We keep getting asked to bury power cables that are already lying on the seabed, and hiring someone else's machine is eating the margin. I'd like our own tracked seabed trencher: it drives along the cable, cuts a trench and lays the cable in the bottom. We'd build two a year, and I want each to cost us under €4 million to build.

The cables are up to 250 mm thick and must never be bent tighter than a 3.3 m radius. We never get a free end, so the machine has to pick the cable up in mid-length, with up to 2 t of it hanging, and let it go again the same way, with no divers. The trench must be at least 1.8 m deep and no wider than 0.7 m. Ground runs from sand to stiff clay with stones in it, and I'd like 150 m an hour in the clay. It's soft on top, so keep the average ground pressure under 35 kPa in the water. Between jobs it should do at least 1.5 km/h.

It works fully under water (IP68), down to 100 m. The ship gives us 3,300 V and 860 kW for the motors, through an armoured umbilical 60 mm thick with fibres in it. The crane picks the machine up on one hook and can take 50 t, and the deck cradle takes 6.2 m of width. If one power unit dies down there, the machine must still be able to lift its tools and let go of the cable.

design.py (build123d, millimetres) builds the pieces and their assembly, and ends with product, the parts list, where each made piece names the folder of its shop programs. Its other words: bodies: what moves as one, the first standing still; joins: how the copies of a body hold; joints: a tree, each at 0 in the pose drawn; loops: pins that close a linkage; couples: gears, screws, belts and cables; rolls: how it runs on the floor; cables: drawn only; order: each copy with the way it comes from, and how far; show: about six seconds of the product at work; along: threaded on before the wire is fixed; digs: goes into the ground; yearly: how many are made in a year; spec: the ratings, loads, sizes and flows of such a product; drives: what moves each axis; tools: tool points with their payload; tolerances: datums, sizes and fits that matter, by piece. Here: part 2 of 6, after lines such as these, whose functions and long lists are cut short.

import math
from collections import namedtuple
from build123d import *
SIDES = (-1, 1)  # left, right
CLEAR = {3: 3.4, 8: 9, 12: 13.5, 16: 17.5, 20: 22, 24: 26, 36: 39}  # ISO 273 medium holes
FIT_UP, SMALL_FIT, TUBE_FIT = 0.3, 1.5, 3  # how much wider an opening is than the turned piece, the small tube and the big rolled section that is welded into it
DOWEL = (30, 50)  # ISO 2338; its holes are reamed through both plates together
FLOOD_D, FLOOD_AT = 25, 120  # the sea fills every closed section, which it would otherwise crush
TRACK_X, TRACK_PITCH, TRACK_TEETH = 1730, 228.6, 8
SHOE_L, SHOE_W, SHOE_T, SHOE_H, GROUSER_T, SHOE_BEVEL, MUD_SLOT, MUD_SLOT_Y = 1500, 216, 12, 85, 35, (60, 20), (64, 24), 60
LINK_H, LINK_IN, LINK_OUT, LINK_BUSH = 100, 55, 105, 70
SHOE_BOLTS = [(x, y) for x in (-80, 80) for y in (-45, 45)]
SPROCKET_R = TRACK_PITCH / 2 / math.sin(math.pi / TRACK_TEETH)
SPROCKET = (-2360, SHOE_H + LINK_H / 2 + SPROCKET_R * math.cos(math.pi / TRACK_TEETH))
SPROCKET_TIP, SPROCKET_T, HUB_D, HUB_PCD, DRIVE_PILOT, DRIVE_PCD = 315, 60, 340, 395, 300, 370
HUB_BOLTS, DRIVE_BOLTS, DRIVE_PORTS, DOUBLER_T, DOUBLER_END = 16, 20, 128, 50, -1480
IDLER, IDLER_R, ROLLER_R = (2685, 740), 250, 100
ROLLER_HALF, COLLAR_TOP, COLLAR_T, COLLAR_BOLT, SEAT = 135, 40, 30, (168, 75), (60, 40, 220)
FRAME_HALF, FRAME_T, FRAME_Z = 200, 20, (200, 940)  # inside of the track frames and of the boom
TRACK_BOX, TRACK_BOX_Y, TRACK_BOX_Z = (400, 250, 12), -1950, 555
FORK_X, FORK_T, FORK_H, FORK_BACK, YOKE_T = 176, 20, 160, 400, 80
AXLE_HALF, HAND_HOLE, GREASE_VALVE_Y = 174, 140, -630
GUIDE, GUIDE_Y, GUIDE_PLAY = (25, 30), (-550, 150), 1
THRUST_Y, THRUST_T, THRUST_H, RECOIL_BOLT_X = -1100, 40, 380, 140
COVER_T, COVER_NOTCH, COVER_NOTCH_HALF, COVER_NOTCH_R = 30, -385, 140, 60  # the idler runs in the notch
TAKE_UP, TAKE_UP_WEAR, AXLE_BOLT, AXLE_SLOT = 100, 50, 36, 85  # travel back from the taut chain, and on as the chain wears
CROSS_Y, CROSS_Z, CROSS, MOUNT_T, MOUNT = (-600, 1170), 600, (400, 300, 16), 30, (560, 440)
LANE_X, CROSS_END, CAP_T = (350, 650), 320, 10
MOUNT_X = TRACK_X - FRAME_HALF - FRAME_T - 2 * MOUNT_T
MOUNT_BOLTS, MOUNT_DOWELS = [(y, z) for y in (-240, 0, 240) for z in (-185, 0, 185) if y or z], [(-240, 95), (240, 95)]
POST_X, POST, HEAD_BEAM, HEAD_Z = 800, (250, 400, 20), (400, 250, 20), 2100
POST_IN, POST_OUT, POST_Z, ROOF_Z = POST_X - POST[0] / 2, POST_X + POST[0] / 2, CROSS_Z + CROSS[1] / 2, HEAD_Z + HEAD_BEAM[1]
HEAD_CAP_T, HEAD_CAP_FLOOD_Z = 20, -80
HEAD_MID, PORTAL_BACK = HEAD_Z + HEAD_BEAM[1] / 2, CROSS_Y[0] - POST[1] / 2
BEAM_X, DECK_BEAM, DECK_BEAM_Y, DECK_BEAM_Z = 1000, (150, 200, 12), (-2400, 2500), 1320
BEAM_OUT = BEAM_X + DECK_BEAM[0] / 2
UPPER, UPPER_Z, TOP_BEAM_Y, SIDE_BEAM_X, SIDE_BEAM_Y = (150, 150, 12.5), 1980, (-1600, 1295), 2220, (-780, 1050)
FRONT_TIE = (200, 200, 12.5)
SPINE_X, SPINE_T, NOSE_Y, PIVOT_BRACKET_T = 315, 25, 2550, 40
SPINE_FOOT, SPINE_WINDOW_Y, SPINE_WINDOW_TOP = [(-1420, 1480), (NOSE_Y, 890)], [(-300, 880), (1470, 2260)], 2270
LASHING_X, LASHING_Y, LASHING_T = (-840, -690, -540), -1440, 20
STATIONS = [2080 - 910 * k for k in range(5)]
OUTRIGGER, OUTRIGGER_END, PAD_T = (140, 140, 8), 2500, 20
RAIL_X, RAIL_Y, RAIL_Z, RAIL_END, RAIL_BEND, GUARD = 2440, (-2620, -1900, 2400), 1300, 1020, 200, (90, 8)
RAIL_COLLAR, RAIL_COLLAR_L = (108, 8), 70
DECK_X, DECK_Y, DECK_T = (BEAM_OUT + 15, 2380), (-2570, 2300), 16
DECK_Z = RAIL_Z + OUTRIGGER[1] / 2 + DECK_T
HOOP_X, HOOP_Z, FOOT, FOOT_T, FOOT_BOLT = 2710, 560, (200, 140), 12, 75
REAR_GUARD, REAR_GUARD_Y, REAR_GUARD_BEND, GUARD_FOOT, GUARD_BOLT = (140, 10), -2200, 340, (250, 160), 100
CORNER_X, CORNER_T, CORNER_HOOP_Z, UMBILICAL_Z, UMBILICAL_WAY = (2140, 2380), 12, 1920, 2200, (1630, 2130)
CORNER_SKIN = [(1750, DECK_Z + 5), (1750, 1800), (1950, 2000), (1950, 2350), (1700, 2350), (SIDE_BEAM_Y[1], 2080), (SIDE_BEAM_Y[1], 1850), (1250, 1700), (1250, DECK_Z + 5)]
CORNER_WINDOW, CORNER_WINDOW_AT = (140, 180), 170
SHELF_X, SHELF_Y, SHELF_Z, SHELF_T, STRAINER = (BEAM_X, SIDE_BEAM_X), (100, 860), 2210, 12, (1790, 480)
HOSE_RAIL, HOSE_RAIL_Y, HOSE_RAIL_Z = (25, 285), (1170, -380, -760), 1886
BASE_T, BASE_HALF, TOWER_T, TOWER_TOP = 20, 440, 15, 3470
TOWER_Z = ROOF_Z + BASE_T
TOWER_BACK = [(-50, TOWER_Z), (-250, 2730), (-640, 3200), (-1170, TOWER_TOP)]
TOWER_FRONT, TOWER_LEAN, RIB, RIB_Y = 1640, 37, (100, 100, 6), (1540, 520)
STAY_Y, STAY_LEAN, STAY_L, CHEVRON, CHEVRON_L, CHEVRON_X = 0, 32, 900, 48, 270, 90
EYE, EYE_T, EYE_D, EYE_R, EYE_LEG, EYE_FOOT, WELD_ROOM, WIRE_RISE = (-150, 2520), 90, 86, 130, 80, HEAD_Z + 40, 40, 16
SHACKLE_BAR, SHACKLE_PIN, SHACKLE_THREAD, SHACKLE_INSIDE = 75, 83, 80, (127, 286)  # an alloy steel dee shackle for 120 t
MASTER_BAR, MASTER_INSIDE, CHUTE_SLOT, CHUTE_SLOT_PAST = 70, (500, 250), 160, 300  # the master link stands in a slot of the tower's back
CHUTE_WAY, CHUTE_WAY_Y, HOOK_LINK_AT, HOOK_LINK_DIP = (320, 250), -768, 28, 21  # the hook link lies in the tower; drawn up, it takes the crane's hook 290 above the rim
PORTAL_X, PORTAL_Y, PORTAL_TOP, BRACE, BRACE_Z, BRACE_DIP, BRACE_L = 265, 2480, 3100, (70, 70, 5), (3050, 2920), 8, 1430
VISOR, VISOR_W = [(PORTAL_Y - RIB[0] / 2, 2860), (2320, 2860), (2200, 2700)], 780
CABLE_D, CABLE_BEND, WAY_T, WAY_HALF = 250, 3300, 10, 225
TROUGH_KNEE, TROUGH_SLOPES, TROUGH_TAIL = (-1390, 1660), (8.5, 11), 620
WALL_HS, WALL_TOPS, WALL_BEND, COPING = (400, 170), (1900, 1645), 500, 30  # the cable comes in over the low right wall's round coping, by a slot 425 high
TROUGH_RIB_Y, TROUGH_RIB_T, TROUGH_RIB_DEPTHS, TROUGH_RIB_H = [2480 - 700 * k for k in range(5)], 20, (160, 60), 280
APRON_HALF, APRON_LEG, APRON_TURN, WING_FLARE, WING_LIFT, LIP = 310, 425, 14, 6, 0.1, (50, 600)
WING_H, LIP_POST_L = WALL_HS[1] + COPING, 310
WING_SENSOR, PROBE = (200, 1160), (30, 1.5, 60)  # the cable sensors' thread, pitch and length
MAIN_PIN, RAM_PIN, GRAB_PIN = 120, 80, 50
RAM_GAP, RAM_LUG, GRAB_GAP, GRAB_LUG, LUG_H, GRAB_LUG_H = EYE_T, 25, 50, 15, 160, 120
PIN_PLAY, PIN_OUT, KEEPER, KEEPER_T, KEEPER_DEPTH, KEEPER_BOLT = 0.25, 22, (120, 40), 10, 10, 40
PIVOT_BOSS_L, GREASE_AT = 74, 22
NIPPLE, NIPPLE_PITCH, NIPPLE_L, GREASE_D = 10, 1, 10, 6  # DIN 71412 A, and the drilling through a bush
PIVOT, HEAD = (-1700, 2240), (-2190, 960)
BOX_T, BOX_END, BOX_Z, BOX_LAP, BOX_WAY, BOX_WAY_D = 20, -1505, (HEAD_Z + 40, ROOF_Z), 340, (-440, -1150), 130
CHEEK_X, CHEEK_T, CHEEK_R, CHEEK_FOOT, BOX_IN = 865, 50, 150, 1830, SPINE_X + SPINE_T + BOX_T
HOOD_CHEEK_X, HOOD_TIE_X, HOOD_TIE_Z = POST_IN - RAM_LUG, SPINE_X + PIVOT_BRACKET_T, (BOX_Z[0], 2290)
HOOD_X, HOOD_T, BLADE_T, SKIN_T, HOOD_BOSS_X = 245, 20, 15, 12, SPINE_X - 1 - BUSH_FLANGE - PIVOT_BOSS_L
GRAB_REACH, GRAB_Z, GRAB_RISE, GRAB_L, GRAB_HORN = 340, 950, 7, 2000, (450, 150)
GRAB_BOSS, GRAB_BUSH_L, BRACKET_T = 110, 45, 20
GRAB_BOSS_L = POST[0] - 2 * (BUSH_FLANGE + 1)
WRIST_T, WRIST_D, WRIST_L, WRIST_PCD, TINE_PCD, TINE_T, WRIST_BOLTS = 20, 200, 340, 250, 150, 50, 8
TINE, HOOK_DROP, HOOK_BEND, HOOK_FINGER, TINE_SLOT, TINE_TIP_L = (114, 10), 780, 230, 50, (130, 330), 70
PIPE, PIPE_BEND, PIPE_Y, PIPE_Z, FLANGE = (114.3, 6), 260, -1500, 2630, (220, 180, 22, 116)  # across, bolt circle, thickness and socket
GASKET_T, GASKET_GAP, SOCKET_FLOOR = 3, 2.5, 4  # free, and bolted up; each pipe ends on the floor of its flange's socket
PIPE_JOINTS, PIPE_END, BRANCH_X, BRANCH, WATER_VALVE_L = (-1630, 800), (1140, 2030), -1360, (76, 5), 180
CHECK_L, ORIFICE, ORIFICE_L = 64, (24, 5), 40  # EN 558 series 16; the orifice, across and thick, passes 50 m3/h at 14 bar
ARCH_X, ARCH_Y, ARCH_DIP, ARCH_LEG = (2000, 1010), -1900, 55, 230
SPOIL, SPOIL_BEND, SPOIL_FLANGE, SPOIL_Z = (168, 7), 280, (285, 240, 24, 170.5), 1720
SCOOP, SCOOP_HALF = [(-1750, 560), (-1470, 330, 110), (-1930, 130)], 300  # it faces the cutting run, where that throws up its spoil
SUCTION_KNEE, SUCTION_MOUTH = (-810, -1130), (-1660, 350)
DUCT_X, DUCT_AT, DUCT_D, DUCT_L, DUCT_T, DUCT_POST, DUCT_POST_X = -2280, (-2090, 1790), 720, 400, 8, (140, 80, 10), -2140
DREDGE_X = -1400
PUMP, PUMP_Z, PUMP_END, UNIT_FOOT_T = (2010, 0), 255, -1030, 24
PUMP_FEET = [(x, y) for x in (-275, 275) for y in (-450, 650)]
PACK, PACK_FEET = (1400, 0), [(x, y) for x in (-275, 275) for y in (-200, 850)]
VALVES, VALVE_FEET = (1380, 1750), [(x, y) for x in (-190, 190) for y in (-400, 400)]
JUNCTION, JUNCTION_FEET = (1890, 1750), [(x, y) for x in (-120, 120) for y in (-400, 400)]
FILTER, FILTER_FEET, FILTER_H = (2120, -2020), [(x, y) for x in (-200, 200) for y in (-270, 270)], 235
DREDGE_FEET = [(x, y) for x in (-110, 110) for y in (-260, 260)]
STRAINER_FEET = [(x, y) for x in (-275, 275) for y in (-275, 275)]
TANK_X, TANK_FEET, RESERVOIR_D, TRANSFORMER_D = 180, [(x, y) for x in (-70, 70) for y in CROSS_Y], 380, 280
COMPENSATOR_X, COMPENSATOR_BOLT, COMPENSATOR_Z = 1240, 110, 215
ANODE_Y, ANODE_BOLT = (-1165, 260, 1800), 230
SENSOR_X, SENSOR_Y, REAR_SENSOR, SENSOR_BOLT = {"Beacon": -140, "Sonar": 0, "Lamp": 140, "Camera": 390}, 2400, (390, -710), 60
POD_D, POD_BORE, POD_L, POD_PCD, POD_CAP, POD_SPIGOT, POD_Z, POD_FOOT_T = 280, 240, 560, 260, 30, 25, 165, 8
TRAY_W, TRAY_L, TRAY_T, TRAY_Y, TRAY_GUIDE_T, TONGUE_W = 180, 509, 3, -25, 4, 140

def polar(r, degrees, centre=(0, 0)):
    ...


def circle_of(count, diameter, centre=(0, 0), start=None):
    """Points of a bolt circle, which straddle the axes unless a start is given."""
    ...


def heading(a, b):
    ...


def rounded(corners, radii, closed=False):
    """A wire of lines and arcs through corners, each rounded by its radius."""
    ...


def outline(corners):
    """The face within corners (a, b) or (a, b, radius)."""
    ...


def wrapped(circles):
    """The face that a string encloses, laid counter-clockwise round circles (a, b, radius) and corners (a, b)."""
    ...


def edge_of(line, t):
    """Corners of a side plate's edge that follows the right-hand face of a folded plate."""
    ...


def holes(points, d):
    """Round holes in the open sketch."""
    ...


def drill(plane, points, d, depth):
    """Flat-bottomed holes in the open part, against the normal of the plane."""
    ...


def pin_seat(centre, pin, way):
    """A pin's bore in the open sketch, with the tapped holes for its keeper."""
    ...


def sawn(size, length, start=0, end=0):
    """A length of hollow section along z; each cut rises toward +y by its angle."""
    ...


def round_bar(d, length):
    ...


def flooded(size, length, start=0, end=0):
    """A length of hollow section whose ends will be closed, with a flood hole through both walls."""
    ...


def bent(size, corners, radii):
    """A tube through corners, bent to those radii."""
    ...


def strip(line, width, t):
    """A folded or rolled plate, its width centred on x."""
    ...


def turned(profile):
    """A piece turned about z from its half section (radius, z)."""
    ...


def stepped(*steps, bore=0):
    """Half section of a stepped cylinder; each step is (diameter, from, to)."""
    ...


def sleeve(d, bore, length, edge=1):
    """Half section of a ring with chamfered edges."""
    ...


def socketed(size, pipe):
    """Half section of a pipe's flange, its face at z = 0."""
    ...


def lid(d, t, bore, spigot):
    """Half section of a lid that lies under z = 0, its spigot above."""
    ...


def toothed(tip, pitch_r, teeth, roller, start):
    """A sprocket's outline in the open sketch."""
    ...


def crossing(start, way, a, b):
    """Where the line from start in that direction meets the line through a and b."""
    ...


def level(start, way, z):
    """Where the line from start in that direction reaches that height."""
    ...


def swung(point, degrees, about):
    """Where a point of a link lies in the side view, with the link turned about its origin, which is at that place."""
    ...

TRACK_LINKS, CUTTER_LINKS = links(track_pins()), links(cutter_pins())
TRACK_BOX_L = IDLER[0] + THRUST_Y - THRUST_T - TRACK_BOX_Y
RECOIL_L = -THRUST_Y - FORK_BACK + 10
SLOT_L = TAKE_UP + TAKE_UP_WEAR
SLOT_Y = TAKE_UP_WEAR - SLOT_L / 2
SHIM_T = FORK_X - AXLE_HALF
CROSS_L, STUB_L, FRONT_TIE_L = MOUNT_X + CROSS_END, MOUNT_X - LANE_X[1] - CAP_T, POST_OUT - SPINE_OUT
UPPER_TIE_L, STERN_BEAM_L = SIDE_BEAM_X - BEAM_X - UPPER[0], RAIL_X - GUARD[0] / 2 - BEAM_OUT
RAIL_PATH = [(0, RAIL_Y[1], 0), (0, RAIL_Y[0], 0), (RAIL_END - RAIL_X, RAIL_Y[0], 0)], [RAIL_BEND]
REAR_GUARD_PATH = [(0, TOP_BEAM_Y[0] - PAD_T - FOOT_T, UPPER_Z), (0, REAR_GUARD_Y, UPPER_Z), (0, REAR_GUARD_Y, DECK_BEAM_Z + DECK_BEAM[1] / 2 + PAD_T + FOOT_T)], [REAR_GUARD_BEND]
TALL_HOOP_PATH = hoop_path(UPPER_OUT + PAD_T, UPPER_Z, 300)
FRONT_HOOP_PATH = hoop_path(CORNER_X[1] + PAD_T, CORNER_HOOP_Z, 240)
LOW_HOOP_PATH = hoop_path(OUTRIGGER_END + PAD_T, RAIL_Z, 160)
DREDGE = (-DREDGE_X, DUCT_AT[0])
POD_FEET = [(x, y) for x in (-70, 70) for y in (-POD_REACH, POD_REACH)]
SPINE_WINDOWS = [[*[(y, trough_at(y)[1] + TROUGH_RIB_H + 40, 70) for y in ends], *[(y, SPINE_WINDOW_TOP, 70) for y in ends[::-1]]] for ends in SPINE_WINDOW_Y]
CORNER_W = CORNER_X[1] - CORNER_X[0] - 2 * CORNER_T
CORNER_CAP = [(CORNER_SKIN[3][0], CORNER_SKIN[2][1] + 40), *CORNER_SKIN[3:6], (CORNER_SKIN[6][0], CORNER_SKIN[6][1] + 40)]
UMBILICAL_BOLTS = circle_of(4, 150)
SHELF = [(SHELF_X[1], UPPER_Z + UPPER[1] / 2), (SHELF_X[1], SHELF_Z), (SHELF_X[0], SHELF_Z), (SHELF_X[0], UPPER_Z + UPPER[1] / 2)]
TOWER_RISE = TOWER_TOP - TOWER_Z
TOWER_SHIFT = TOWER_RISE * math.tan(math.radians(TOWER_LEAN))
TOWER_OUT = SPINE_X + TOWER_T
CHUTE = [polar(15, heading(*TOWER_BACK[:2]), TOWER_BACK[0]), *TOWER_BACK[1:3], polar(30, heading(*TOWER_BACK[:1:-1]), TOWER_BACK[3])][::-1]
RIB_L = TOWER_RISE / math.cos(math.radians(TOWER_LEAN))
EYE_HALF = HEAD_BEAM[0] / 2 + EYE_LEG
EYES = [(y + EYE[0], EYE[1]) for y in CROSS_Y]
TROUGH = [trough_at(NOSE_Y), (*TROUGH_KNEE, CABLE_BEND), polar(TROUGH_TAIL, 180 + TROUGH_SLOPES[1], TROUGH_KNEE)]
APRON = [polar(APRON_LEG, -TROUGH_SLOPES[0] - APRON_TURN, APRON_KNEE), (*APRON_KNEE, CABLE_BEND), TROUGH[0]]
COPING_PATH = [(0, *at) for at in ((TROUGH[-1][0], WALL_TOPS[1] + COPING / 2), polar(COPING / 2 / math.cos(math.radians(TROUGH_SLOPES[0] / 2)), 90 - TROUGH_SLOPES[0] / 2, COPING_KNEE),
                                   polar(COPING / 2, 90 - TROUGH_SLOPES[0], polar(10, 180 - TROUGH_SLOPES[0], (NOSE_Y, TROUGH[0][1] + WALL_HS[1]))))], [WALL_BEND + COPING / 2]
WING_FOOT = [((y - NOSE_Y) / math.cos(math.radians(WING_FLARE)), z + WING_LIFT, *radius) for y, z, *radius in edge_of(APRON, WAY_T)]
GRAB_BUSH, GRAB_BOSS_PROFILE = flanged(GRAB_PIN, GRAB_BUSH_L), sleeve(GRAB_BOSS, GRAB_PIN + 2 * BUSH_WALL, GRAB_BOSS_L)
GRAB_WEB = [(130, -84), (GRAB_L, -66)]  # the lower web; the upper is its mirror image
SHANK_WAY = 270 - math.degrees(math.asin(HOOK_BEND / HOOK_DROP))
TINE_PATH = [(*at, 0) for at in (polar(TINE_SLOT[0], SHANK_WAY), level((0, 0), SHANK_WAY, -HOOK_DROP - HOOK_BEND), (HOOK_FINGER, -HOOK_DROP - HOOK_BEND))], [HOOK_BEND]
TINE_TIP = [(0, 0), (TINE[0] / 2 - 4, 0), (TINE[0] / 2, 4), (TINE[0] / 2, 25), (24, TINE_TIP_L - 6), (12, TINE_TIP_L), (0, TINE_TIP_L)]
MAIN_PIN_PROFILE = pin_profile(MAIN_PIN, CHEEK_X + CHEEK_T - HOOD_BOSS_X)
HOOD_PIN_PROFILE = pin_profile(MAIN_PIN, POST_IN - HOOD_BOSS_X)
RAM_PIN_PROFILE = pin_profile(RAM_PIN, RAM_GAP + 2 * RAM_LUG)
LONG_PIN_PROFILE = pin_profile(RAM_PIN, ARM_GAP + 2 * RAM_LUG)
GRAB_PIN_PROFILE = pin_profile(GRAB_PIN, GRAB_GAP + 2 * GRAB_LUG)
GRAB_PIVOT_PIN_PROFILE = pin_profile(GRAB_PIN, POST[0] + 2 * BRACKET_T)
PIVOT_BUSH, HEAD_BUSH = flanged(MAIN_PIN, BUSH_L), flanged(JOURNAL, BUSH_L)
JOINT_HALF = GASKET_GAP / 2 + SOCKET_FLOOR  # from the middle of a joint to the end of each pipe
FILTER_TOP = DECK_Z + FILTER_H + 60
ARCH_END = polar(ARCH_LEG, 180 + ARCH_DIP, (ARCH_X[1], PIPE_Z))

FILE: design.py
ARCH_PATH = [(ARCH_X[0], ARCH_Y, FILTER_TOP + GASKET_GAP + SOCKET_FLOOR), (ARCH_X[0], ARCH_Y, PIPE_Z), (ARCH_X[1], ARCH_Y, PIPE_Z), (ARCH_END[0], ARCH_Y, ARCH_END[1])], [PIPE_BEND] * 2
BRANCH_KNEE, BRANCH_LEAN = (BRANCH_X, PIPE_Z - 260), 240
BRANCH_END = polar(130, BRANCH_LEAN, BRANCH_KNEE)
BRANCH_PATH = [(BRANCH_X, PIPE_Y, PIPE_Z - BRANCH[0] / 2), (BRANCH_KNEE[0], PIPE_Y, BRANCH_KNEE[1]), (BRANCH_END[0], PIPE_Y, BRANCH_END[1])], [160]
DREDGE_IN = DUCT_AT[0] + 300
SUCTION_PATH = [(DREDGE_X, DREDGE_IN + GASKET_GAP + SOCKET_FLOOR, SPOIL_Z), (DREDGE_X, SUCTION_KNEE[1] + DREDGE_X - SUCTION_KNEE[0] + 120, SPOIL_Z), (*SUCTION_KNEE, SPOIL_Z),
                (SUCTION_KNEE[0], *SUCTION_MOUTH), (4 - SCOOP_HALF, *SUCTION_MOUTH)], [SPOIL_BEND] * 3
PIPE_FLANGE_PROFILE, SPOIL_FLANGE_PROFILE = socketed(FLANGE, PIPE), socketed(SPOIL_FLANGE, SPOIL)
ORIFICE_PROFILE = [(ORIFICE[0] / 2, 0), (BRANCH[0] / 2 - 2, 0), (BRANCH[0] / 2, 2), (BRANCH[0] / 2, 15), (BRANCH[0] / 2 - 8, 15), (BRANCH[0] / 2 - 8, ORIFICE_L), (ORIFICE[0], ORIFICE_L), (ORIFICE[0], ORIFICE[1]), (ORIFICE[0] / 2, ORIFICE[1])]
CROSS_PIPE_L = PIPE_JOINTS[1] - PIPE_JOINTS[0] - 2 * JOINT_HALF
DUCT_BACK_T = 12
LEG_T, LEG_FOOT, LEG_BOLTS = 10, 10, [(0, -50), (0, 50)]
LEG_Z = UPPER_Z + UPPER[1] / 2
DUCT_POST_L = DUCT_AT[1] + 30 - DECK_Z

# Bought units
SHACKLE_R, SHACKLE_HALF = (SHACKLE_INSIDE[0] + SHACKLE_BAR) / 2, SHACKLE_INSIDE[0] / 2 + SHACKLE_BAR + 2
SHACKLE_CROWN = SHACKLE_PIN / 2 + SHACKLE_INSIDE[1]
SHACKLE_L = SHACKLE_CROWN - SHACKLE_INSIDE[0] / 2

# Electronics pod
POD_TUBE = sleeve(POD_D, POD_BORE, POD_L, 2)
POD_CAP_PROFILE = lid(POD_D, POD_CAP, POD_BORE, POD_SPIGOT)
POD_SCREWS, POD_SCREW_WAY = circle_of(6, POD_PCD), 18
POD_FOOT = [(-55, 0), (-POD_Z, 0, 15), (-POD_Z, -80)]
TRAY_GUIDE_Z = POD_L - 2 * POD_SPIGOT - TRAY_GUIDE_T - 0.2
TRAY = [(TRAY_Y, TRAY_L), (TRAY_Y, 0), (TRAY_Y - 50, 0)]


# Track units


def track_side(stern):
    """What both plates of a track frame share, in the open sketch."""
    add(wrapped([*stern, (2250, FRAME_Z[0]), (IDLER[0] + 160, IDLER[1] - 90, 50), (IDLER[0] + 160, FRAME_Z[1] - 50, 50), (-1650, FRAME_Z[1] - 60, 60)]))
    with Locations((IDLER[0] + SLOT_Y, IDLER[1])):
        SlotCenterToCenter(SLOT_L, AXLE_SLOT, mode=Mode.SUBTRACT)


def drive_seat():
    """The final drive's pilot and bolt holes, in the open sketch; they are bored through both plates after welding."""
    holes([SPROCKET], DRIVE_PILOT)
    holes(circle_of(DRIVE_BOLTS, DRIVE_PCD, SPROCKET), CLEAR[20])


def make_track_inner_plate():
    with BuildPart() as plate:
        with BuildSketch(Plane.YZ):
            track_side([(*SPROCKET, 230), (-1900, FRAME_Z[0])])
            drive_seat()
            holes([(y + way * ANODE_BOLT, HOOP_Z) for y in ANODE_Y for way in SIDES], 16)
        extrude(amount=FRAME_T)
    return plate.part


def make_drive_doubler():
    with BuildPart() as plate:  # carries the chain's pull from the overhung drive into the track box
        with BuildSketch(Plane.YZ):
            add(wrapped([(*SPROCKET, 220), (DOUBLER_END, TRACK_BOX_Z - 150, 30), (DOUBLER_END, TRACK_BOX_Z + 150, 30)]))
            drive_seat()
        extrude(amount=DOUBLER_T)
    return plate.part


def make_track_outer_plate():
    with BuildPart() as plate:
        with BuildSketch(Plane.YZ):
            track_side([(TRACK_BOX_Y - 20, 740, 40), (TRACK_BOX_Y - 20, FRAME_Z[0] + 40, 40)])
            holes([(y + way * FOOT_BOLT, HOOP_Z) for y in STATIONS[1:] for way in SIDES], 16)
            holes([(IDLER[0] + GREASE_VALVE_Y, IDLER[1])], HAND_HOLE)  # for the take-up's grease gun
        extrude(amount=FRAME_T)
    return plate.part


def make_track_box():
    return sawn(TRACK_BOX, TRACK_BOX_L)


def make_roller_seat():
    with BuildPart() as block:
        Box(SEAT[0], SEAT[2], SEAT[1], align=(Align.CENTER, Align.CENTER, Align.MIN))
        drill(Plane.XY.offset(SEAT[1]), [(COLLAR_BOLT[0] - FRAME_HALF + SEAT[0] / 2, way * COLLAR_BOLT[1]) for way in SIDES], 20, SEAT[1])
    return block.part


def make_track_pad():
    with BuildPart() as pad:
        with BuildSketch(Plane.YZ):
            RectangleRounded(*MOUNT, 30)
            holes(MOUNT_BOLTS, 24)
            holes(MOUNT_DOWELS, DOWEL[0])
        extrude(amount=MOUNT_T)
    return pad.part


def make_thrust_plate():
    with BuildPart() as plate:
        with BuildSketch(Plane.XZ):
            Rectangle(2 * FRAME_HALF, THRUST_H)
            holes([(way * RECOIL_BOLT_X, 0) for way in SIDES], 24)
        extrude(amount=THRUST_T)
    return plate.part


def make_guide_bar():
    with BuildPart() as bar:
        Box(GUIDE[0], GUIDE_Y[1] - GUIDE_Y[0], GUIDE[1])
    return bar.part


def make_idler_cover():
    half = [(FRAME_HALF, THRUST_Y), (FRAME_HALF, GUIDE_Y[1]), (COVER_NOTCH_HALF, GUIDE_Y[1], 30), (COVER_NOTCH_HALF, COVER_NOTCH, COVER_NOTCH_R)]
    with BuildPart() as plate:  # one on the upper guide bars and one under the lower close the track frame's front to a box, which takes the idler's side loads
        with BuildSketch():
            add(outline(half + [(-x, *rest) for x, *rest in half[::-1]]))
        extrude(amount=COVER_T / 2, both=True)
    return plate.part


def make_fork_plate():
    with BuildPart() as plate:
        with BuildSketch(Plane.YZ):
            add(outline([(-FORK_BACK, -FORK_H / 2, 10), (90, -FORK_H / 2, 30), (90, FORK_H / 2, 30), (-FORK_BACK, FORK_H / 2, 10)]))
            holes([(0, 0)], CLEAR[AXLE_BOLT])
        extrude(amount=FORK_T)
    return plate.part


def make_yoke():
    with BuildPart() as plate:
        with BuildSketch(Plane.XZ):
            Rectangle(2 * FORK_X, FORK_H - 20)
            holes([(0, 0)], CLEAR[24])
        extrude(amount=YOKE_T)
    return plate.part


def make_track_sprocket():
    with BuildPart() as sprocket:
        with BuildSketch():
            toothed(SPROCKET_TIP, SPROCKET_R, TRACK_TEETH, LINK_BUSH, 180 / TRACK_TEETH)
            holes([(0, 0)], HUB_D)
            holes(circle_of(HUB_BOLTS, HUB_PCD), CLEAR[20])
        extrude(amount=SPROCKET_T / 2, both=True)
    return sprocket.part


def make_track_shoe():
    with BuildPart() as shoe:
        with BuildSketch():
            Rectangle(SHOE_L, SHOE_W)
            with Locations(*[(0, way * MUD_SLOT_Y) for way in SIDES]):
                SlotOverall(*MUD_SLOT, rotation=90, mode=Mode.SUBTRACT)
            holes(SHOE_BOLTS, CLEAR[20])
        extrude(amount=-SHOE_T)
    return shoe.part


def make_grouser():
    half = [(SHOE_L / 2, -SHOE_T), (SHOE_L / 2, SHOE_BEVEL[1] - SHOE_H), (SHOE_L / 2 - SHOE_BEVEL[0], -SHOE_H)]
    with BuildPart() as rib:  # welded along the shoe, it carries the overhang when a stone lies under one end
        with BuildSketch(Plane.XZ):
            add(outline([(-x, z) for x, z in half] + half[::-1]))
        extrude(amount=GROUSER_T / 2, both=True)
    return rib.part


def make_track_chain():
    half, middle = TRACK_PITCH / 2, (LINK_IN + LINK_OUT) / 2
    with BuildPart() as link:
        for start, end, eye in ((LINK_IN, middle - 1, half), (middle + 1, LINK_OUT, -half)):
            with BuildSketch(Plane.YZ.offset(start)):
                with Locations((eye / 2, 0)):
                    SlotCenterToCenter(half, LINK_H)
            extrude(amount=end - start)
        with Locations((middle, 0, 0)):
            Box(LINK_OUT - LINK_IN, 126, LINK_H)
        mirror(about=Plane.YZ)
        with Locations(Pos(0, half, 0) * Rot(0, 90, 0)):
            Cylinder(LINK_BUSH / 2, 2 * LINK_IN + 2)
            Cylinder(22, 2 * LINK_OUT + 6)
        drill(Plane.XY.offset(35 - LINK_H / 2), SHOE_BOLTS, 20, 35)
    with BuildPart() as chain:
        add([at * link.part for at in TRACK_LINKS])
    return chain.part


def wheel_profile(r, bore, half):
    """Half section of a roller or idler with a flange outside each rail."""
    return stepped((bore + 60, -half, -LINK_OUT - 21), (2 * r + 40, -LINK_OUT - 21, -LINK_OUT - 1), (2 * r, -LINK_OUT - 1, 5 - LINK_IN), (2 * r - 50, 5 - LINK_IN, LINK_IN - 5),
                   (2 * r, LINK_IN - 5, LINK_OUT + 1), (2 * r + 40, LINK_OUT + 1, LINK_OUT + 21), (bore + 60, LINK_OUT + 21, half), bore=bore)


def make_roller():
    return turned(wheel_profile(ROLLER_R, 70.2, ROLLER_HALF))


def make_roller_axle():
    inner, outer = ROLLER_HALF + 0.5, FRAME_HALF - 5
    with BuildPart() as axle:  # z across the track; its collars bolt up against y = COLLAR_TOP
        add(turned(stepped((2 * COLLAR_TOP - 2, -outer, -inner), (70, -inner, inner), (2 * COLLAR_TOP - 2, inner, outer))))
        with Locations(*[(0, COLLAR_TOP - COLLAR_T / 2, way * (inner + outer) / 2) for way in SIDES]):
            Box(2 * COLLAR_BOLT[1] + 50, COLLAR_T, outer - inner)
        drill(Plane((0, COLLAR_TOP, 0), x_dir=(0, 0, 1), z_dir=(0, 1, 0)), [(a * COLLAR_BOLT[0], b * COLLAR_BOLT[1]) for a in SIDES for b in SIDES], CLEAR[20], COLLAR_T)
    return axle.part


def make_idler():
    return turned(wheel_profile(IDLER_R, 70.2, 150))


def make_idler_axle():
    with BuildPart() as axle:
        add(turned(stepped((120, -AXLE_HALF, -150.5), (70, -150.5, 150.5), (120, 150.5, AXLE_HALF))))
        for way in SIDES:
            drill(Plane((0, 0, way * AXLE_HALF), z_dir=(0, 0, way)), [(0, 0)], AXLE_BOLT, 60)
    return axle.part


def make_axle_shim():
    with BuildPart() as ring:  # its thickness is chosen to suit the welded fork
        with BuildSketch():
            Circle(60)
            holes([(0, 0)], CLEAR[AXLE_BOLT])
        extrude(amount=SHIM_T)
    return ring.part


def make_drive_case():
    inner = -FRAME_HALF
    with BuildPart() as case:  # z outward from the middle of the track
        add(turned(stepped((200, inner - 330, inner - 280), (240, inner - 280, inner - 80), (DRIVE_PILOT - 0.25, inner - 80, inner), (420, inner, inner + 35), (200, inner + 35, 200))))
        with Locations((DRIVE_PORTS, 0, inner - 200)):
            Box(80, 150, 150, align=(Align.MAX, Align.CENTER, Align.CENTER))
        drill(Plane.XY.offset(inner + 35), circle_of(DRIVE_BOLTS, DRIVE_PCD), 20, 35)
    return case.part


def make_drive_hub():
    face = -SPROCKET_T / 2
    with BuildPart() as hub:
        add(turned(stepped((HUB_D, 36 - FRAME_HALF, face - 35), (440, face - 35, face), (HUB_D - 0.1, face, 270), (280, 270, 300))))
        drill(Plane.XY.offset(201), [(0, 0)], 200.4, 400)
        drill(Plane.XY.offset(face), circle_of(HUB_BOLTS, HUB_PCD), 20, 35)
    return hub.part


def make_recoil_barrel():
    with BuildPart() as barrel:
        add(turned(stepped((200, 0, 420), (120, 420, RECOIL_L - TAKE_UP - 30))))
        with BuildSketch():
            SlotCenterToCenter(2 * RECOIL_BOLT_X, 90)
        extrude(amount=25)
        with Locations(Pos(0, 0, GREASE_VALVE_Y - THRUST_Y) * Rot(0, 90, 0)):
            Cylinder(14, 220)  # a valve on each side fills and bleeds it
        drill(Plane.XY.offset(25), [(way * RECOIL_BOLT_X, 0) for way in SIDES], CLEAR[24], 25)
        drill(Plane.XY.offset(RECOIL_L), [(0, 0)], 70.2, RECOIL_L - 100)
    return barrel.part


def make_recoil_rod():
    with BuildPart() as rod:
        add(turned(stepped((70, 100 + TAKE_UP, RECOIL_L))))
        drill(Plane.XY.offset(RECOIL_L), [(0, 0)], 24, 50)
    return rod.part


# Chassis and guards


def make_cross_beam():
    with BuildPart() as beam:
        add(flooded(CROSS, CROSS_L))
        drill(Plane((0, CROSS[1] / 2, MOUNT_X), x_dir=(0, 0, 1), z_dir=(0, 1, 0)), [(way * TANK_X + x, 0) for way in SIDES for x, _ in TANK_FEET[::2]], 16, CROSS[2])
    return beam.part


def make_cross_stub():
    return flooded(CROSS, STUB_L)


def make_beam_cap():
    with BuildPart() as cap:
        with BuildSketch(Plane.YZ):
            RectangleRounded(CROSS[0] - CROSS[2], CROSS[1] - CROSS[2], 1.5 * CROSS[2])
        extrude(amount=CAP_T)
    return cap.part


def make_beam_flange():
    with BuildPart() as flange:
        with BuildSketch(Plane.YZ):
            RectangleRounded(*MOUNT, 30)
            holes(MOUNT_BOLTS, CLEAR[24])
            holes(MOUNT_DOWELS, DOWEL[0])
            holes([(0, 0)], 120)
        extrude(amount=MOUNT_T)
    return flange.part


def make_post():
    return flooded(POST, HEAD_Z - POST_Z)


def make_head_beam():
    return sawn(HEAD_BEAM, 2 * POST_OUT)


def make_head_cap():
    with BuildPart() as cap:  # it keeps the head beam's end square over the post
        with BuildSketch(Plane.YZ):
            RectangleRounded(HEAD_BEAM[0] - HEAD_BEAM[2], HEAD_BEAM[1] - HEAD_BEAM[2], 1.5 * HEAD_BEAM[2])
            holes([(0, HEAD_CAP_FLOOD_Z)], FLOOD_D)
        extrude(amount=HEAD_CAP_T)
    return cap.part


def make_deck_beam():
    return sawn(DECK_BEAM, DECK_BEAM_Y[1] - DECK_BEAM_Y[0])


def make_top_beam():
    with BuildPart() as beam:
        add(sawn(UPPER, TOP_BEAM_Y[1] - TOP_BEAM_Y[0]))
        drill(Plane((0, UPPER[1] / 2, PIPE_Y - TOP_BEAM_Y[0]), x_dir=(0, 0, 1), z_dir=(0, 1, 0)), [(y, x) for x, y in LEG_BOLTS], 12, UPPER[2])
    return beam.part


def make_side_beam():
    return sawn(UPPER, SIDE_BEAM_Y[1] - SIDE_BEAM_Y[0])


def make_upper_tie():
    return flooded(UPPER, UPPER_TIE_L)


def make_rear_tie():
    with BuildPart() as beam:
        add(flooded(UPPER, UPPER_TIE_L))
        top = Plane((0, UPPER[1] / 2, COMPENSATOR_X - BEAM_X - UPPER[0] / 2), x_dir=(0, 0, 1), z_dir=(0, 1, 0))
        drill(top, [(way * COMPENSATOR_BOLT, 0) for way in SIDES], 12, UPPER[2])
    return beam.part


def make_front_tie():
    with BuildPart() as beam:
        add(flooded(FRONT_TIE, FRONT_TIE_L))
        drill(Plane((0, FRONT_TIE[1] / 2, FRONT_TIE_L / 2), x_dir=(0, 0, 1), z_dir=(0, 1, 0)), [(0, way * SENSOR_BOLT) for way in SIDES], 12, FRONT_TIE[2])
    return beam.part


def make_outrigger():
    with BuildPart() as beam:
        add(sawn(OUTRIGGER, OUTRIGGER_END - BEAM_OUT))
        drill(Plane((OUTRIGGER[0] / 2, 0, RAIL_X - BEAM_OUT), z_dir=(1, 0, 0)), [(0, 0)], GUARD[0] + TUBE_FIT, OUTRIGGER[0])
    return beam.part


def make_stern_beam():
    return flooded(OUTRIGGER, STERN_BEAM_L)


def foot_plate(size, bolt, t, d):
    """A plate with two bolt holes and a flood hole."""
    with BuildPart() as plate:
        with BuildSketch():
            RectangleRounded(*size, 20)
            holes([(way * bolt, 0) for way in SIDES], d)
            holes([(0, 0)], FLOOD_D)
        extrude(amount=t)
    return plate.part


def make_hoop_pad():
    return foot_plate(FOOT, FOOT_BOLT, PAD_T, 16)


def make_hoop_foot():
    return foot_plate(FOOT, FOOT_BOLT, FOOT_T, CLEAR[16])


def make_guard_pad():
    return foot_plate(GUARD_FOOT, GUARD_BOLT, PAD_T, 16)


def make_guard_foot():
    return foot_plate(GUARD_FOOT, GUARD_BOLT, FOOT_T, CLEAR[16])


def make_guard_rail():
    return sawn(GUARD, RAIL_Y[2] - RAIL_Y[1])


def make_rail_collar():
    return sawn(RAIL_COLLAR, RAIL_COLLAR_L)


def make_rail_cap():
    with BuildPart() as disc:
        with BuildSketch():
            Circle(GUARD[0] / 2)
            holes([(0, 0)], 20)
        extrude(amount=GUARD[1])
    return disc.part


def make_stern_rail():
    return bent(GUARD, *RAIL_PATH)


def make_rear_guard():
    return bent(REAR_GUARD, *REAR_GUARD_PATH)


def make_tall_hoop():
    return bent(GUARD, *TALL_HOOP_PATH)


def make_front_hoop():
    return bent(GUARD, *FRONT_HOOP_PATH)


def make_low_hoop():
    return bent(GUARD, *LOW_HOOP_PATH)


def make_rail_bracket():
    low, high = DECK_BEAM_Z - 75, DECK_BEAM_Z + 75
    with BuildPart() as plate:
        with BuildSketch(Plane.YZ):
            add(outline([(DECK_BEAM_Y[0] + 60, low), (DECK_BEAM_Y[0] + 60, high), (DECK_BEAM_Y[0], high), (RAIL_Y[0], RAIL_Z + 60), (RAIL_Y[0], RAIL_Z - 55)]))
            holes([(RAIL_Y[0], RAIL_Z)], GUARD[0])
        extrude(amount=CORNER_T)
    return plate.part


def make_hose_rail():
    return round_bar(*HOSE_RAIL)


def feet_of(unit, feet):
    return [(unit[0] + x, unit[1] + y) for x, y in feet]


def deck(feet, light_feet=()):
    """A deck plate with flood slots; x runs outward."""
    with BuildPart() as plate:
        with BuildSketch():
            add(outline([(DECK_X[0], DECK_Y[0], 30), (DECK_X[1] - 60, DECK_Y[0], 60), (DECK_X[1], DECK_Y[0] + 200), (DECK_X[1], DECK_Y[1], 60), (DECK_X[0], DECK_Y[1], 30)]))
            holes(feet_of(PUMP, PUMP_FEET) + feet_of(PACK, PACK_FEET) + feet_of(VALVES, VALVE_FEET) + feet, 16)
            if light_feet:
                holes(light_feet, 12)
            with Locations(*[(x + way * 110, y - 455) for x in (PACK[0], PUMP[0]) for way in (-1, 0, 1) for y in STATIONS[1:4]]):
                SlotOverall(620, 70, rotation=90, mode=Mode.SUBTRACT)
        extrude(amount=DECK_T)
    return plate.part


def make_left_deck():
    return deck(feet_of(JUNCTION, JUNCTION_FEET) + feet_of(DREDGE, DREDGE_FEET))


def make_right_deck():
    return deck(feet_of(FILTER, FILTER_FEET), feet_of(JUNCTION, POD_FEET))


def make_spine_plate():
    notch = lambda y, half: [(y + half, ROOF_Z), (y + half, HEAD_Z), (y - half, HEAD_Z), (y - half, ROOF_Z)]
    with BuildPart() as plate:
        with BuildSketch(Plane.YZ):
            add(wrapped([(NOSE_Y, ROOF_Z), *[corner for y in CROSS_Y[::-1] for corner in notch(y, (HEAD_BEAM[0] + TUBE_FIT) / 2)], (PIVOT[0] + 400, ROOF_Z), (*PIVOT, CHEEK_R), *SPINE_FOOT]))
            for corners in SPINE_WINDOWS:
                add(outline(corners), mode=Mode.SUBTRACT)
            holes([PIVOT], MAIN_PIN)
            holes([(y, HOSE_RAIL_Z) for y in HOSE_RAIL_Y], HOSE_RAIL[0] + FIT_UP)
        extrude(amount=SPINE_T)
    return plate.part


def make_pivot_bracket():
    with BuildPart() as plate:  # it stays above the lane
        with BuildSketch(Plane.YZ):
            add(wrapped([(PORTAL_BACK, HEAD_Z), (PORTAL_BACK, ROOF_Z), (*PIVOT, PIVOT[1] - HEAD_Z)]))
            holes([PIVOT], MAIN_PIN)
        extrude(amount=PIVOT_BRACKET_T)
    return plate.part


def make_pivot_cheek():
    with BuildPart() as plate:
        with BuildSketch(Plane.YZ):
            add(wrapped([(PORTAL_BACK, CHEEK_FOOT), (PORTAL_BACK, ROOF_Z + BOX_T), (*PIVOT, CHEEK_R), (BOX_END + 200, CHEEK_FOOT + 60, 60)]))
            pin_seat(PIVOT, MAIN_PIN, 270)
        extrude(amount=CHEEK_T)
    return plate.part


def make_spine_doubler():
    with BuildPart() as plate:
        with BuildSketch(Plane.YZ):
            add(wrapped([(PORTAL_BACK, HEAD_Z), (PORTAL_BACK, ROOF_Z + BOX_T), (*PIVOT, CHEEK_R)]))
            holes([PIVOT], MAIN_PIN)
        extrude(amount=BOX_T)
    return plate.part


def box_plate(lap):
    """The top or the floor of the pivot's box. The pitch cylinder's hoses rise through the hole, which also floods it."""
    with BuildPart() as plate:
        with BuildSketch():
            add(outline([(-BOX_IN, BOX_END), (-BOX_IN, PORTAL_BACK), *lap, (-CHEEK_X, PORTAL_BACK), (-CHEEK_X, BOX_END)]))
            holes([BOX_WAY], BOX_WAY_D)
        extrude(amount=BOX_T)
    return plate.part


def make_box_top():
    inner, end = -BASE_HALF - BOX_T, PORTAL_BACK + BOX_LAP
    return box_plate([(inner, PORTAL_BACK), (inner, end, 40), (-CHEEK_X, end, 40)])  # it laps on to the head beam


def make_box_floor():
    return box_plate([])


def make_box_end():
    with BuildPart() as plate:
        Box(CHEEK_X - BOX_IN, BOX_T, BOX_Z[1] + BOX_T - BOX_Z[0], align=(Align.MIN, Align.MAX, Align.MIN))
    return plate.part


def make_hood_cheek():
    rear, front = PORTAL_BACK, CROSS_Y[0] + POST[1] / 2 - 60
    with BuildPart() as plate:
        with BuildSketch(Plane.YZ):
            add(wrapped([(front, 1300), (front, HEAD_Z), (rear, HEAD_Z), (rear, ROOF_Z - 30), (*PIVOT, CHEEK_R), (rear - 60, 1300)]))
            holes([(-1100, 1990)], 240)
            pin_seat(PIVOT, MAIN_PIN, 270)
        extrude(amount=RAM_LUG)
    return plate.part


def make_hood_tie():
    width = HOOD_CHEEK_X - HOOD_TIE_X
    with BuildPart() as plate:  # the floor or the top of the hood's box, above the lane; the hole floods it
        with BuildSketch():
            Rectangle(width, PORTAL_BACK - BOX_END, align=Align.MIN)
            holes([(width / 2, FLOOD_AT)], FLOOD_D)
        extrude(amount=BOX_T)
    return plate.part


def make_hood_tie_end():
    with BuildPart() as plate:
        Box(HOOD_CHEEK_X - HOOD_TIE_X, BOX_T, HOOD_TIE_Z[1] + BOX_T - HOOD_TIE_Z[0], align=(Align.MIN, Align.MAX, Align.MIN))
    return plate.part


def anchor_lug(pin, r, t, foot, reach):
    """One of the two lugs that hold a pin, so far from a beam; its foot spans from web to web."""
    with BuildPart() as lug:
        with BuildSketch(Plane.YZ):
            add(wrapped([(-reach, foot / 2), (-reach, -foot / 2), (0, 0, r)]))
            pin_seat((0, 0), pin, 180)
        extrude(amount=t)
    return lug.part


def make_lift_lug():
    half = (CROSS[0] - CROSS[2]) / 2
    with BuildPart() as lug:  # its foot spans from web to web, and runs on under the barrel
        with BuildSketch(Plane.YZ):
            add(wrapped([(-LUG_H, 110), (-LUG_H, -half), (0, 0, 90)]))
            add(wrapped([(-LUG_H, half), (-LUG_H, 0), (-70, 0), (25 - LUG_H, half)]))
            pin_seat((0, 0), RAM_PIN, 180)
        extrude(amount=RAM_LUG)
    return lug.part


def make_ram_lug():
    return anchor_lug(RAM_PIN, 85, RAM_LUG, HEAD_BEAM[1] - HEAD_BEAM[2], LUG_H)

def make_grab_ram_lug():
    return anchor_lug(GRAB_PIN, 65, GRAB_LUG, HEAD_BEAM[1] - HEAD_BEAM[2], GRAB_LUG_H)


def make_lashing_lug():
    with BuildPart() as lug:
        with BuildSketch(Plane.YZ):
            add(wrapped([(0, -85), (0, 85), (-80, 60, 55)]))
            holes([(-80, 60)], 45)
        extrude(amount=LASHING_T / 2, both=True)
    return lug.part


def corner_side(inner):
    with BuildPart() as plate:
        with BuildSketch(Plane.YZ):
            edge = edge_of(CORNER_SKIN, CORNER_T)
            add(outline([(edge[0][0], DECK_Z), *edge[1:-1], (edge[-1][0], DECK_Z)]))
            if inner:
                holes([UMBILICAL_WAY], 200)
        extrude(amount=CORNER_T)
    return plate.part


def make_corner_outer_plate():
    return corner_side(False)


def make_corner_inner_plate():
    return corner_side(True)


def make_corner_cap():
    with BuildPart() as plate:
        add(strip(CORNER_CAP, CORNER_W, CORNER_T))
        front = Plane((0, CORNER_CAP[0][0], UMBILICAL_Z), x_dir=(1, 0, 0), z_dir=(0, 1, 0))
        drill(front, [(0, 0)], 80, CORNER_T)
        drill(front, UMBILICAL_BOLTS, 12, CORNER_T)
        up_the_slope = heading(CORNER_CAP[3], CORNER_CAP[2])
        with BuildSketch(Plane(Pos(0, *polar(CORNER_WINDOW_AT, up_the_slope, CORNER_CAP[3])) * Rot(up_the_slope, 0, 0))):
            RectangleRounded(*CORNER_WINDOW, 15)
        extrude(amount=-CORNER_T, mode=Mode.SUBTRACT)
    return plate.part


def make_strainer_shelf():
    with BuildPart() as plate:  # y runs outward
        add(strip(SHELF, SHELF_Y[1] - SHELF_Y[0], SHELF_T))
        top = Plane((0, STRAINER[0], SHELF_Z))
        drill(top, STRAINER_FEET, 12, SHELF_T)
        drill(top, [(0, PUMP[0] - STRAINER[0])], 200, SHELF_T)  # the suction hose's way
    return plate.part


# Tower and portal


def make_tower_base():
    with BuildPart() as plate:
        with BuildSketch():
            with Locations((0, (NOSE_Y + PORTAL_BACK) / 2)):
                RectangleRounded(2 * BASE_HALF, NOSE_Y - PORTAL_BACK, 40)
            with Locations((0, CROSS_Y[1] - 40)):
                RectangleRounded(440, 2000, 80, mode=Mode.SUBTRACT)
            with Locations((0, CROSS_Y[0])):
                RectangleRounded(EYE_T + 2 * WELD_ROOM, 2 * (EYE_HALF + WELD_ROOM), WELD_ROOM, mode=Mode.SUBTRACT)  # the lift eye's welds stay in sight
            holes([(x, SENSOR_Y + way * SENSOR_BOLT) for x in SENSOR_X.values() for way in SIDES], 12)
            holes([(REAR_SENSOR[0] * way, REAR_SENSOR[1] + y * SENSOR_BOLT) for way in SIDES for y in SIDES], 12)
        extrude(amount=BASE_T)
    return plate.part


def make_tower_side():
    lean = math.tan(math.radians(TOWER_LEAN))
    with BuildPart() as plate:
        with BuildSketch(Plane.YZ):
            add(outline([(TOWER_FRONT, TOWER_Z), (TOWER_FRONT - TOWER_SHIFT, TOWER_TOP), *edge_of(TOWER_BACK[::-1], SKIN_T)]))
            holes([EYES[1]], HAND_HOLE)  # for the tow shackle's pin
            for rise in range(300, 1000, 85):
                with Locations((sum(RIB_Y) / 2 - rise * lean, TOWER_Z + rise)):
                    SlotOverall(620, 45, mode=Mode.SUBTRACT)
                with Locations(((RIB_Y[1] + STAY_Y) / 2 - rise * lean * 0.92, TOWER_Z + rise)):
                    SlotOverall(200, 45, mode=Mode.SUBTRACT)
        extrude(amount=TOWER_T)
    return plate.part


def make_tower_back():
    with BuildPart() as plate:
        add(strip(CHUTE, 2 * SPINE_X, SKIN_T))
        with Locations(Pos(0, *crossing((EYES[0][0] - CHUTE_SLOT_PAST, 0), 90, *CHUTE[:2])) * Rot(heading(*CHUTE[:2]), 0, 0)):
            Box(CHUTE_SLOT, 2 * TOWER_RISE, 2 * TOWER_RISE, align=(Align.CENTER, Align.MIN, Align.CENTER), mode=Mode.SUBTRACT)
        with BuildSketch(Plane(Pos(0, *crossing((CHUTE_WAY_Y, 0), 90, *CHUTE[:2])) * Rot(heading(*CHUTE[:2]), 0, 0))):
            RectangleRounded(*CHUTE_WAY, 30)  # the shackle and its links go in here
        extrude(amount=2 * SKIN_T, both=True, mode=Mode.SUBTRACT)
    return plate.part


def make_tower_rim():
    front, rear = TOWER_FRONT - TOWER_SHIFT, TOWER_BACK[-1][0]
    half = [(SPINE_X, rear + 60, 30), (SPINE_X, front), (BASE_HALF, front, 30), (BASE_HALF, rear + 500), (TOWER_OUT + 10, rear - 10, 60)]
    with BuildPart() as plate:
        with BuildSketch():
            add(outline(half + [(-x, *rest) for x, *rest in half[::-1]]))
        extrude(amount=TOWER_T)
    return plate.part


def make_tower_rib():
    return flooded(RIB, RIB_L, -TOWER_LEAN, -TOWER_LEAN)


def make_tower_stay():
    return sawn(RIB, STAY_L, -STAY_LEAN)


def make_chevron_bar():
    return sawn(RIB, CHEVRON_L, CHEVRON)


def make_lift_eye():
    with BuildPart() as plate:  # its legs are welded to the head beam's webs, on both faces
        with BuildSketch(Plane.YZ):
            add(wrapped([(EYE_HALF, EYE_FOOT), (EYE_HALF - 60, ROOF_Z, 60), (*EYE, EYE_R), (-EYE_HALF, EYE_FOOT)]))
            with Locations((0, HEAD_Z)):
                RectangleRounded(HEAD_BEAM[0] + TUBE_FIT, 2 * HEAD_BEAM[1], 1.5 * HEAD_BEAM[2], mode=Mode.SUBTRACT)
            holes([EYE], EYE_D)
        extrude(amount=EYE_T / 2, both=True)
    return plate.part


def make_portal_post():
    return flooded(RIB, PORTAL_TOP - TOWER_Z)


def make_portal_bar():
    return sawn(RIB, 2 * PORTAL_X + RIB[0])


def make_portal_brace():
    return sawn(BRACE, BRACE_L, -BRACE_DIP)


def make_visor():
    return strip(VISOR, VISOR_W, WAY_T)


# Cable way and grab arms


def make_trough():
    return strip(TROUGH, 2 * WAY_HALF, WAY_T)


def trough_wall(height, top):
    """A wall of that height on the trough, which rises with it as far as top."""
    nose = (NOSE_Y, TROUGH[0][1] + height)
    with BuildPart() as plate:
        with BuildSketch(Plane.YZ):
            add(outline([*edge_of(TROUGH, WAY_T), (TROUGH[-1][0], top, 50), (*level(nose, -TROUGH_SLOPES[0], top), WALL_BEND), nose]))
        extrude(amount=WAY_T)
    return plate.part


def make_trough_left_wall():
    return trough_wall(WALL_HS[0], WALL_TOPS[0])


def make_trough_right_wall():
    return trough_wall(WALL_HS[1], WALL_TOPS[1])


def make_coping():
    corners, radii = COPING_PATH
    with BuildPart() as rod:
        with BuildSketch(Plane(corners[0], z_dir=AHEAD)):
            Circle(COPING / 2)
        sweep(path=rounded(corners, [0, *radii, 0]))
    return rod.part


def make_trough_rib():
    root, tip = TROUGH_RIB_DEPTHS
    with BuildPart() as rib:  # it reaches from the spine under the trough
        with BuildSketch(Plane.XZ):
            add(outline([(-SPINE_X, -root), (-WAY_HALF, -root), (WAY_HALF, -tip, 30), (WAY_HALF, -WAY_T), (-WAY_HALF, -WAY_T), (-WAY_HALF, TROUGH_RIB_H), (-SPINE_X, TROUGH_RIB_H)]))
        extrude(amount=TROUGH_RIB_T / 2, both=True)
    return rib.part


def make_bellmouth_apron():
    return strip(APRON, 2 * APRON_HALF, WAY_T)


def make_bellmouth_wing():
    with BuildPart() as plate:
        with BuildSketch(Plane.YZ):
            add(outline([*WING_FOOT, (0, TROUGH[0][1] + WING_H), (WING_FOOT[0][0], WING_FOOT[0][1] + LIP_POST_L + 10)]))
            holes([WING_SENSOR], PROBE[0])
        extrude(amount=WAY_T / 2, both=True)
    return plate.part


def make_lip_bar():
    return round_bar(*LIP)


def make_lip_post():
    return round_bar(LIP[0], LIP_POST_L)


def make_cable_sensor():
    return turned(stepped((PROBE[0], -WAY_T, 0), (36, 0, 6), (PROBE[0], 6, PROBE[2] - WAY_T)))


def make_grab_bracket():
    return anchor_lug(GRAB_PIN, 70, BRACKET_T, 260, GRAB_REACH)


def boss(profile, d, at):
    """A turned boss of diameter d, drilled and tapped for a grease nipple on its +x side."""
    with BuildPart() as part:
        add(turned(profile))
        drill(Plane((d / 2, 0, at), z_dir=(1, 0, 0)), [(0, 0)], NIPPLE, d / 2)
    return part.part


def make_grab_boss():
    return boss(GRAB_BOSS_PROFILE, GRAB_BOSS, GRAB_BOSS_L / 2)


def make_grab_bush():
    return turned(GRAB_BUSH)


def make_grab_plate():
    with BuildPart() as plate:
        with BuildSketch(Plane.YZ):
            add(wrapped([(0, 0, 100), (GRAB_L, -80), (GRAB_L, 80), (2 * GRAB_HORN[0], 100), (*GRAB_HORN, 70)]))
            holes([(0, 0)], GRAB_BOSS + FIT_UP)
            pin_seat(GRAB_HORN, GRAB_PIN, 270)
            holes([(y, 0) for y in range(1000, GRAB_L, 200)], 60)
        extrude(amount=GRAB_LUG)
    return plate.part


def make_grab_web():
    with BuildPart() as bar:
        Box(GRAB_GAP, math.dist(*GRAB_WEB) - 2, WAY_T, align=(Align.CENTER, Align.MIN, Align.MIN))
    return bar.part


def make_wrist_flange():
    with BuildPart() as flange:
        with BuildSketch():
            Circle(WRIST_PCD / 2 + 25)
            holes(circle_of(WRIST_BOLTS, WRIST_PCD), 16)
        extrude(amount=WRIST_T)
    return flange.part


def make_wrist_case():
    with BuildPart() as case:
        add(turned(stepped((WRIST_PCD + 40, 0, 20), (WRIST_D, 20, WRIST_L - 31))))
        drill(Plane.XY.offset(20), circle_of(WRIST_BOLTS, WRIST_PCD), CLEAR[16], 20)
        drill(Plane.XY.offset(WRIST_L), [(0, 0)], 100.2, WRIST_L - 60)
    return case.part


def make_wrist_shaft():
    with BuildPart() as shaft:
        add(turned(stepped((100, 61, WRIST_L - 30), (WRIST_D, WRIST_L - 30, WRIST_L))))
        drill(Plane.XY.offset(WRIST_L), circle_of(WRIST_BOLTS, TINE_PCD), 20, 30)
    return shaft.part


def make_tine_hub():
    with BuildPart() as plate:  # the tine lies in its slot
        with BuildSketch():
            add(wrapped([(0, 0, WRIST_D / 2 + 15), *[(*swung((TINE_SLOT[1] - 20, way * WRIST_D / 2), SHANK_WAY, (0, 0)), 20) for way in SIDES]]))
            with Locations(polar(TINE_SLOT[0], SHANK_WAY)):
                Rectangle(TINE_SLOT[1], TINE[0], rotation=SHANK_WAY, align=(Align.MIN, Align.CENTER), mode=Mode.SUBTRACT)
            holes(circle_of(WRIST_BOLTS, TINE_PCD), CLEAR[20])
        extrude(amount=TINE_T / 2, both=True)
    return plate.part


def make_tine():
    return bent(TINE, *TINE_PATH)


def make_tine_tip():
    return turned(TINE_TIP)


# Pins, bushes and cylinders


def pin(profile, d, puller=0):
    """A pin with the flat slot that its keeper enters; a long one is tapped for a puller."""
    with BuildPart() as part:
        add(turned(profile))
        with Locations((d / 2 - KEEPER_DEPTH - 0.3, 0, -0.5)):
            Box(d, d, KEEPER_T + 1, align=(Align.MIN, Align.CENTER, Align.MIN), mode=Mode.SUBTRACT)
        if puller:
            drill(Plane.XY.offset(PIN_OUT), [(0, 0)], puller, 2 * puller)
    return part.part


def make_main_pin():
    return pin(MAIN_PIN_PROFILE, MAIN_PIN, 20)


def make_hood_pin():
    return pin(HOOD_PIN_PROFILE, MAIN_PIN, 20)


def make_ram_pin():
    return pin(RAM_PIN_PROFILE, RAM_PIN)


def make_long_pin():
    return pin(LONG_PIN_PROFILE, RAM_PIN, 20)


def make_grab_pin():
    return pin(GRAB_PIN_PROFILE, GRAB_PIN)


def make_grab_pivot_pin():
    return pin(GRAB_PIVOT_PIN_PROFILE, GRAB_PIN, 12)


def make_keeper():
    with BuildPart() as plate:
        with BuildSketch():
            RectangleRounded(KEEPER[1], KEEPER[0], 8)
            holes([(0, way * KEEPER_BOLT) for way in SIDES], CLEAR[12])
        extrude(amount=KEEPER_T)
    return plate.part


def make_pivot_bush():
    with BuildPart() as bush:  # it is drilled for a nipple near either end of its boss
        add(turned(PIVOT_BUSH))
        drill(Plane((MAIN_PIN, 0, 0), x_dir=(0, 0, 1), z_dir=(1, 0, 0)), [(GREASE_AT, 0), (PIVOT_BOSS_L - GREASE_AT, 0)], GREASE_D, MAIN_PIN)
    return bush.part


def make_head_bush():
    return turned(HEAD_BUSH)


def make_grease_nipple():
    with BuildPart() as nipple:
        add(turned(stepped((NIPPLE, -NIPPLE_L, 0), (5, 0, 8), (6.5, 8, 12))))
        with BuildSketch():
            RegularPolygon(5.5, 6, major_radius=False)
        extrude(amount=4)
    return nipple.part
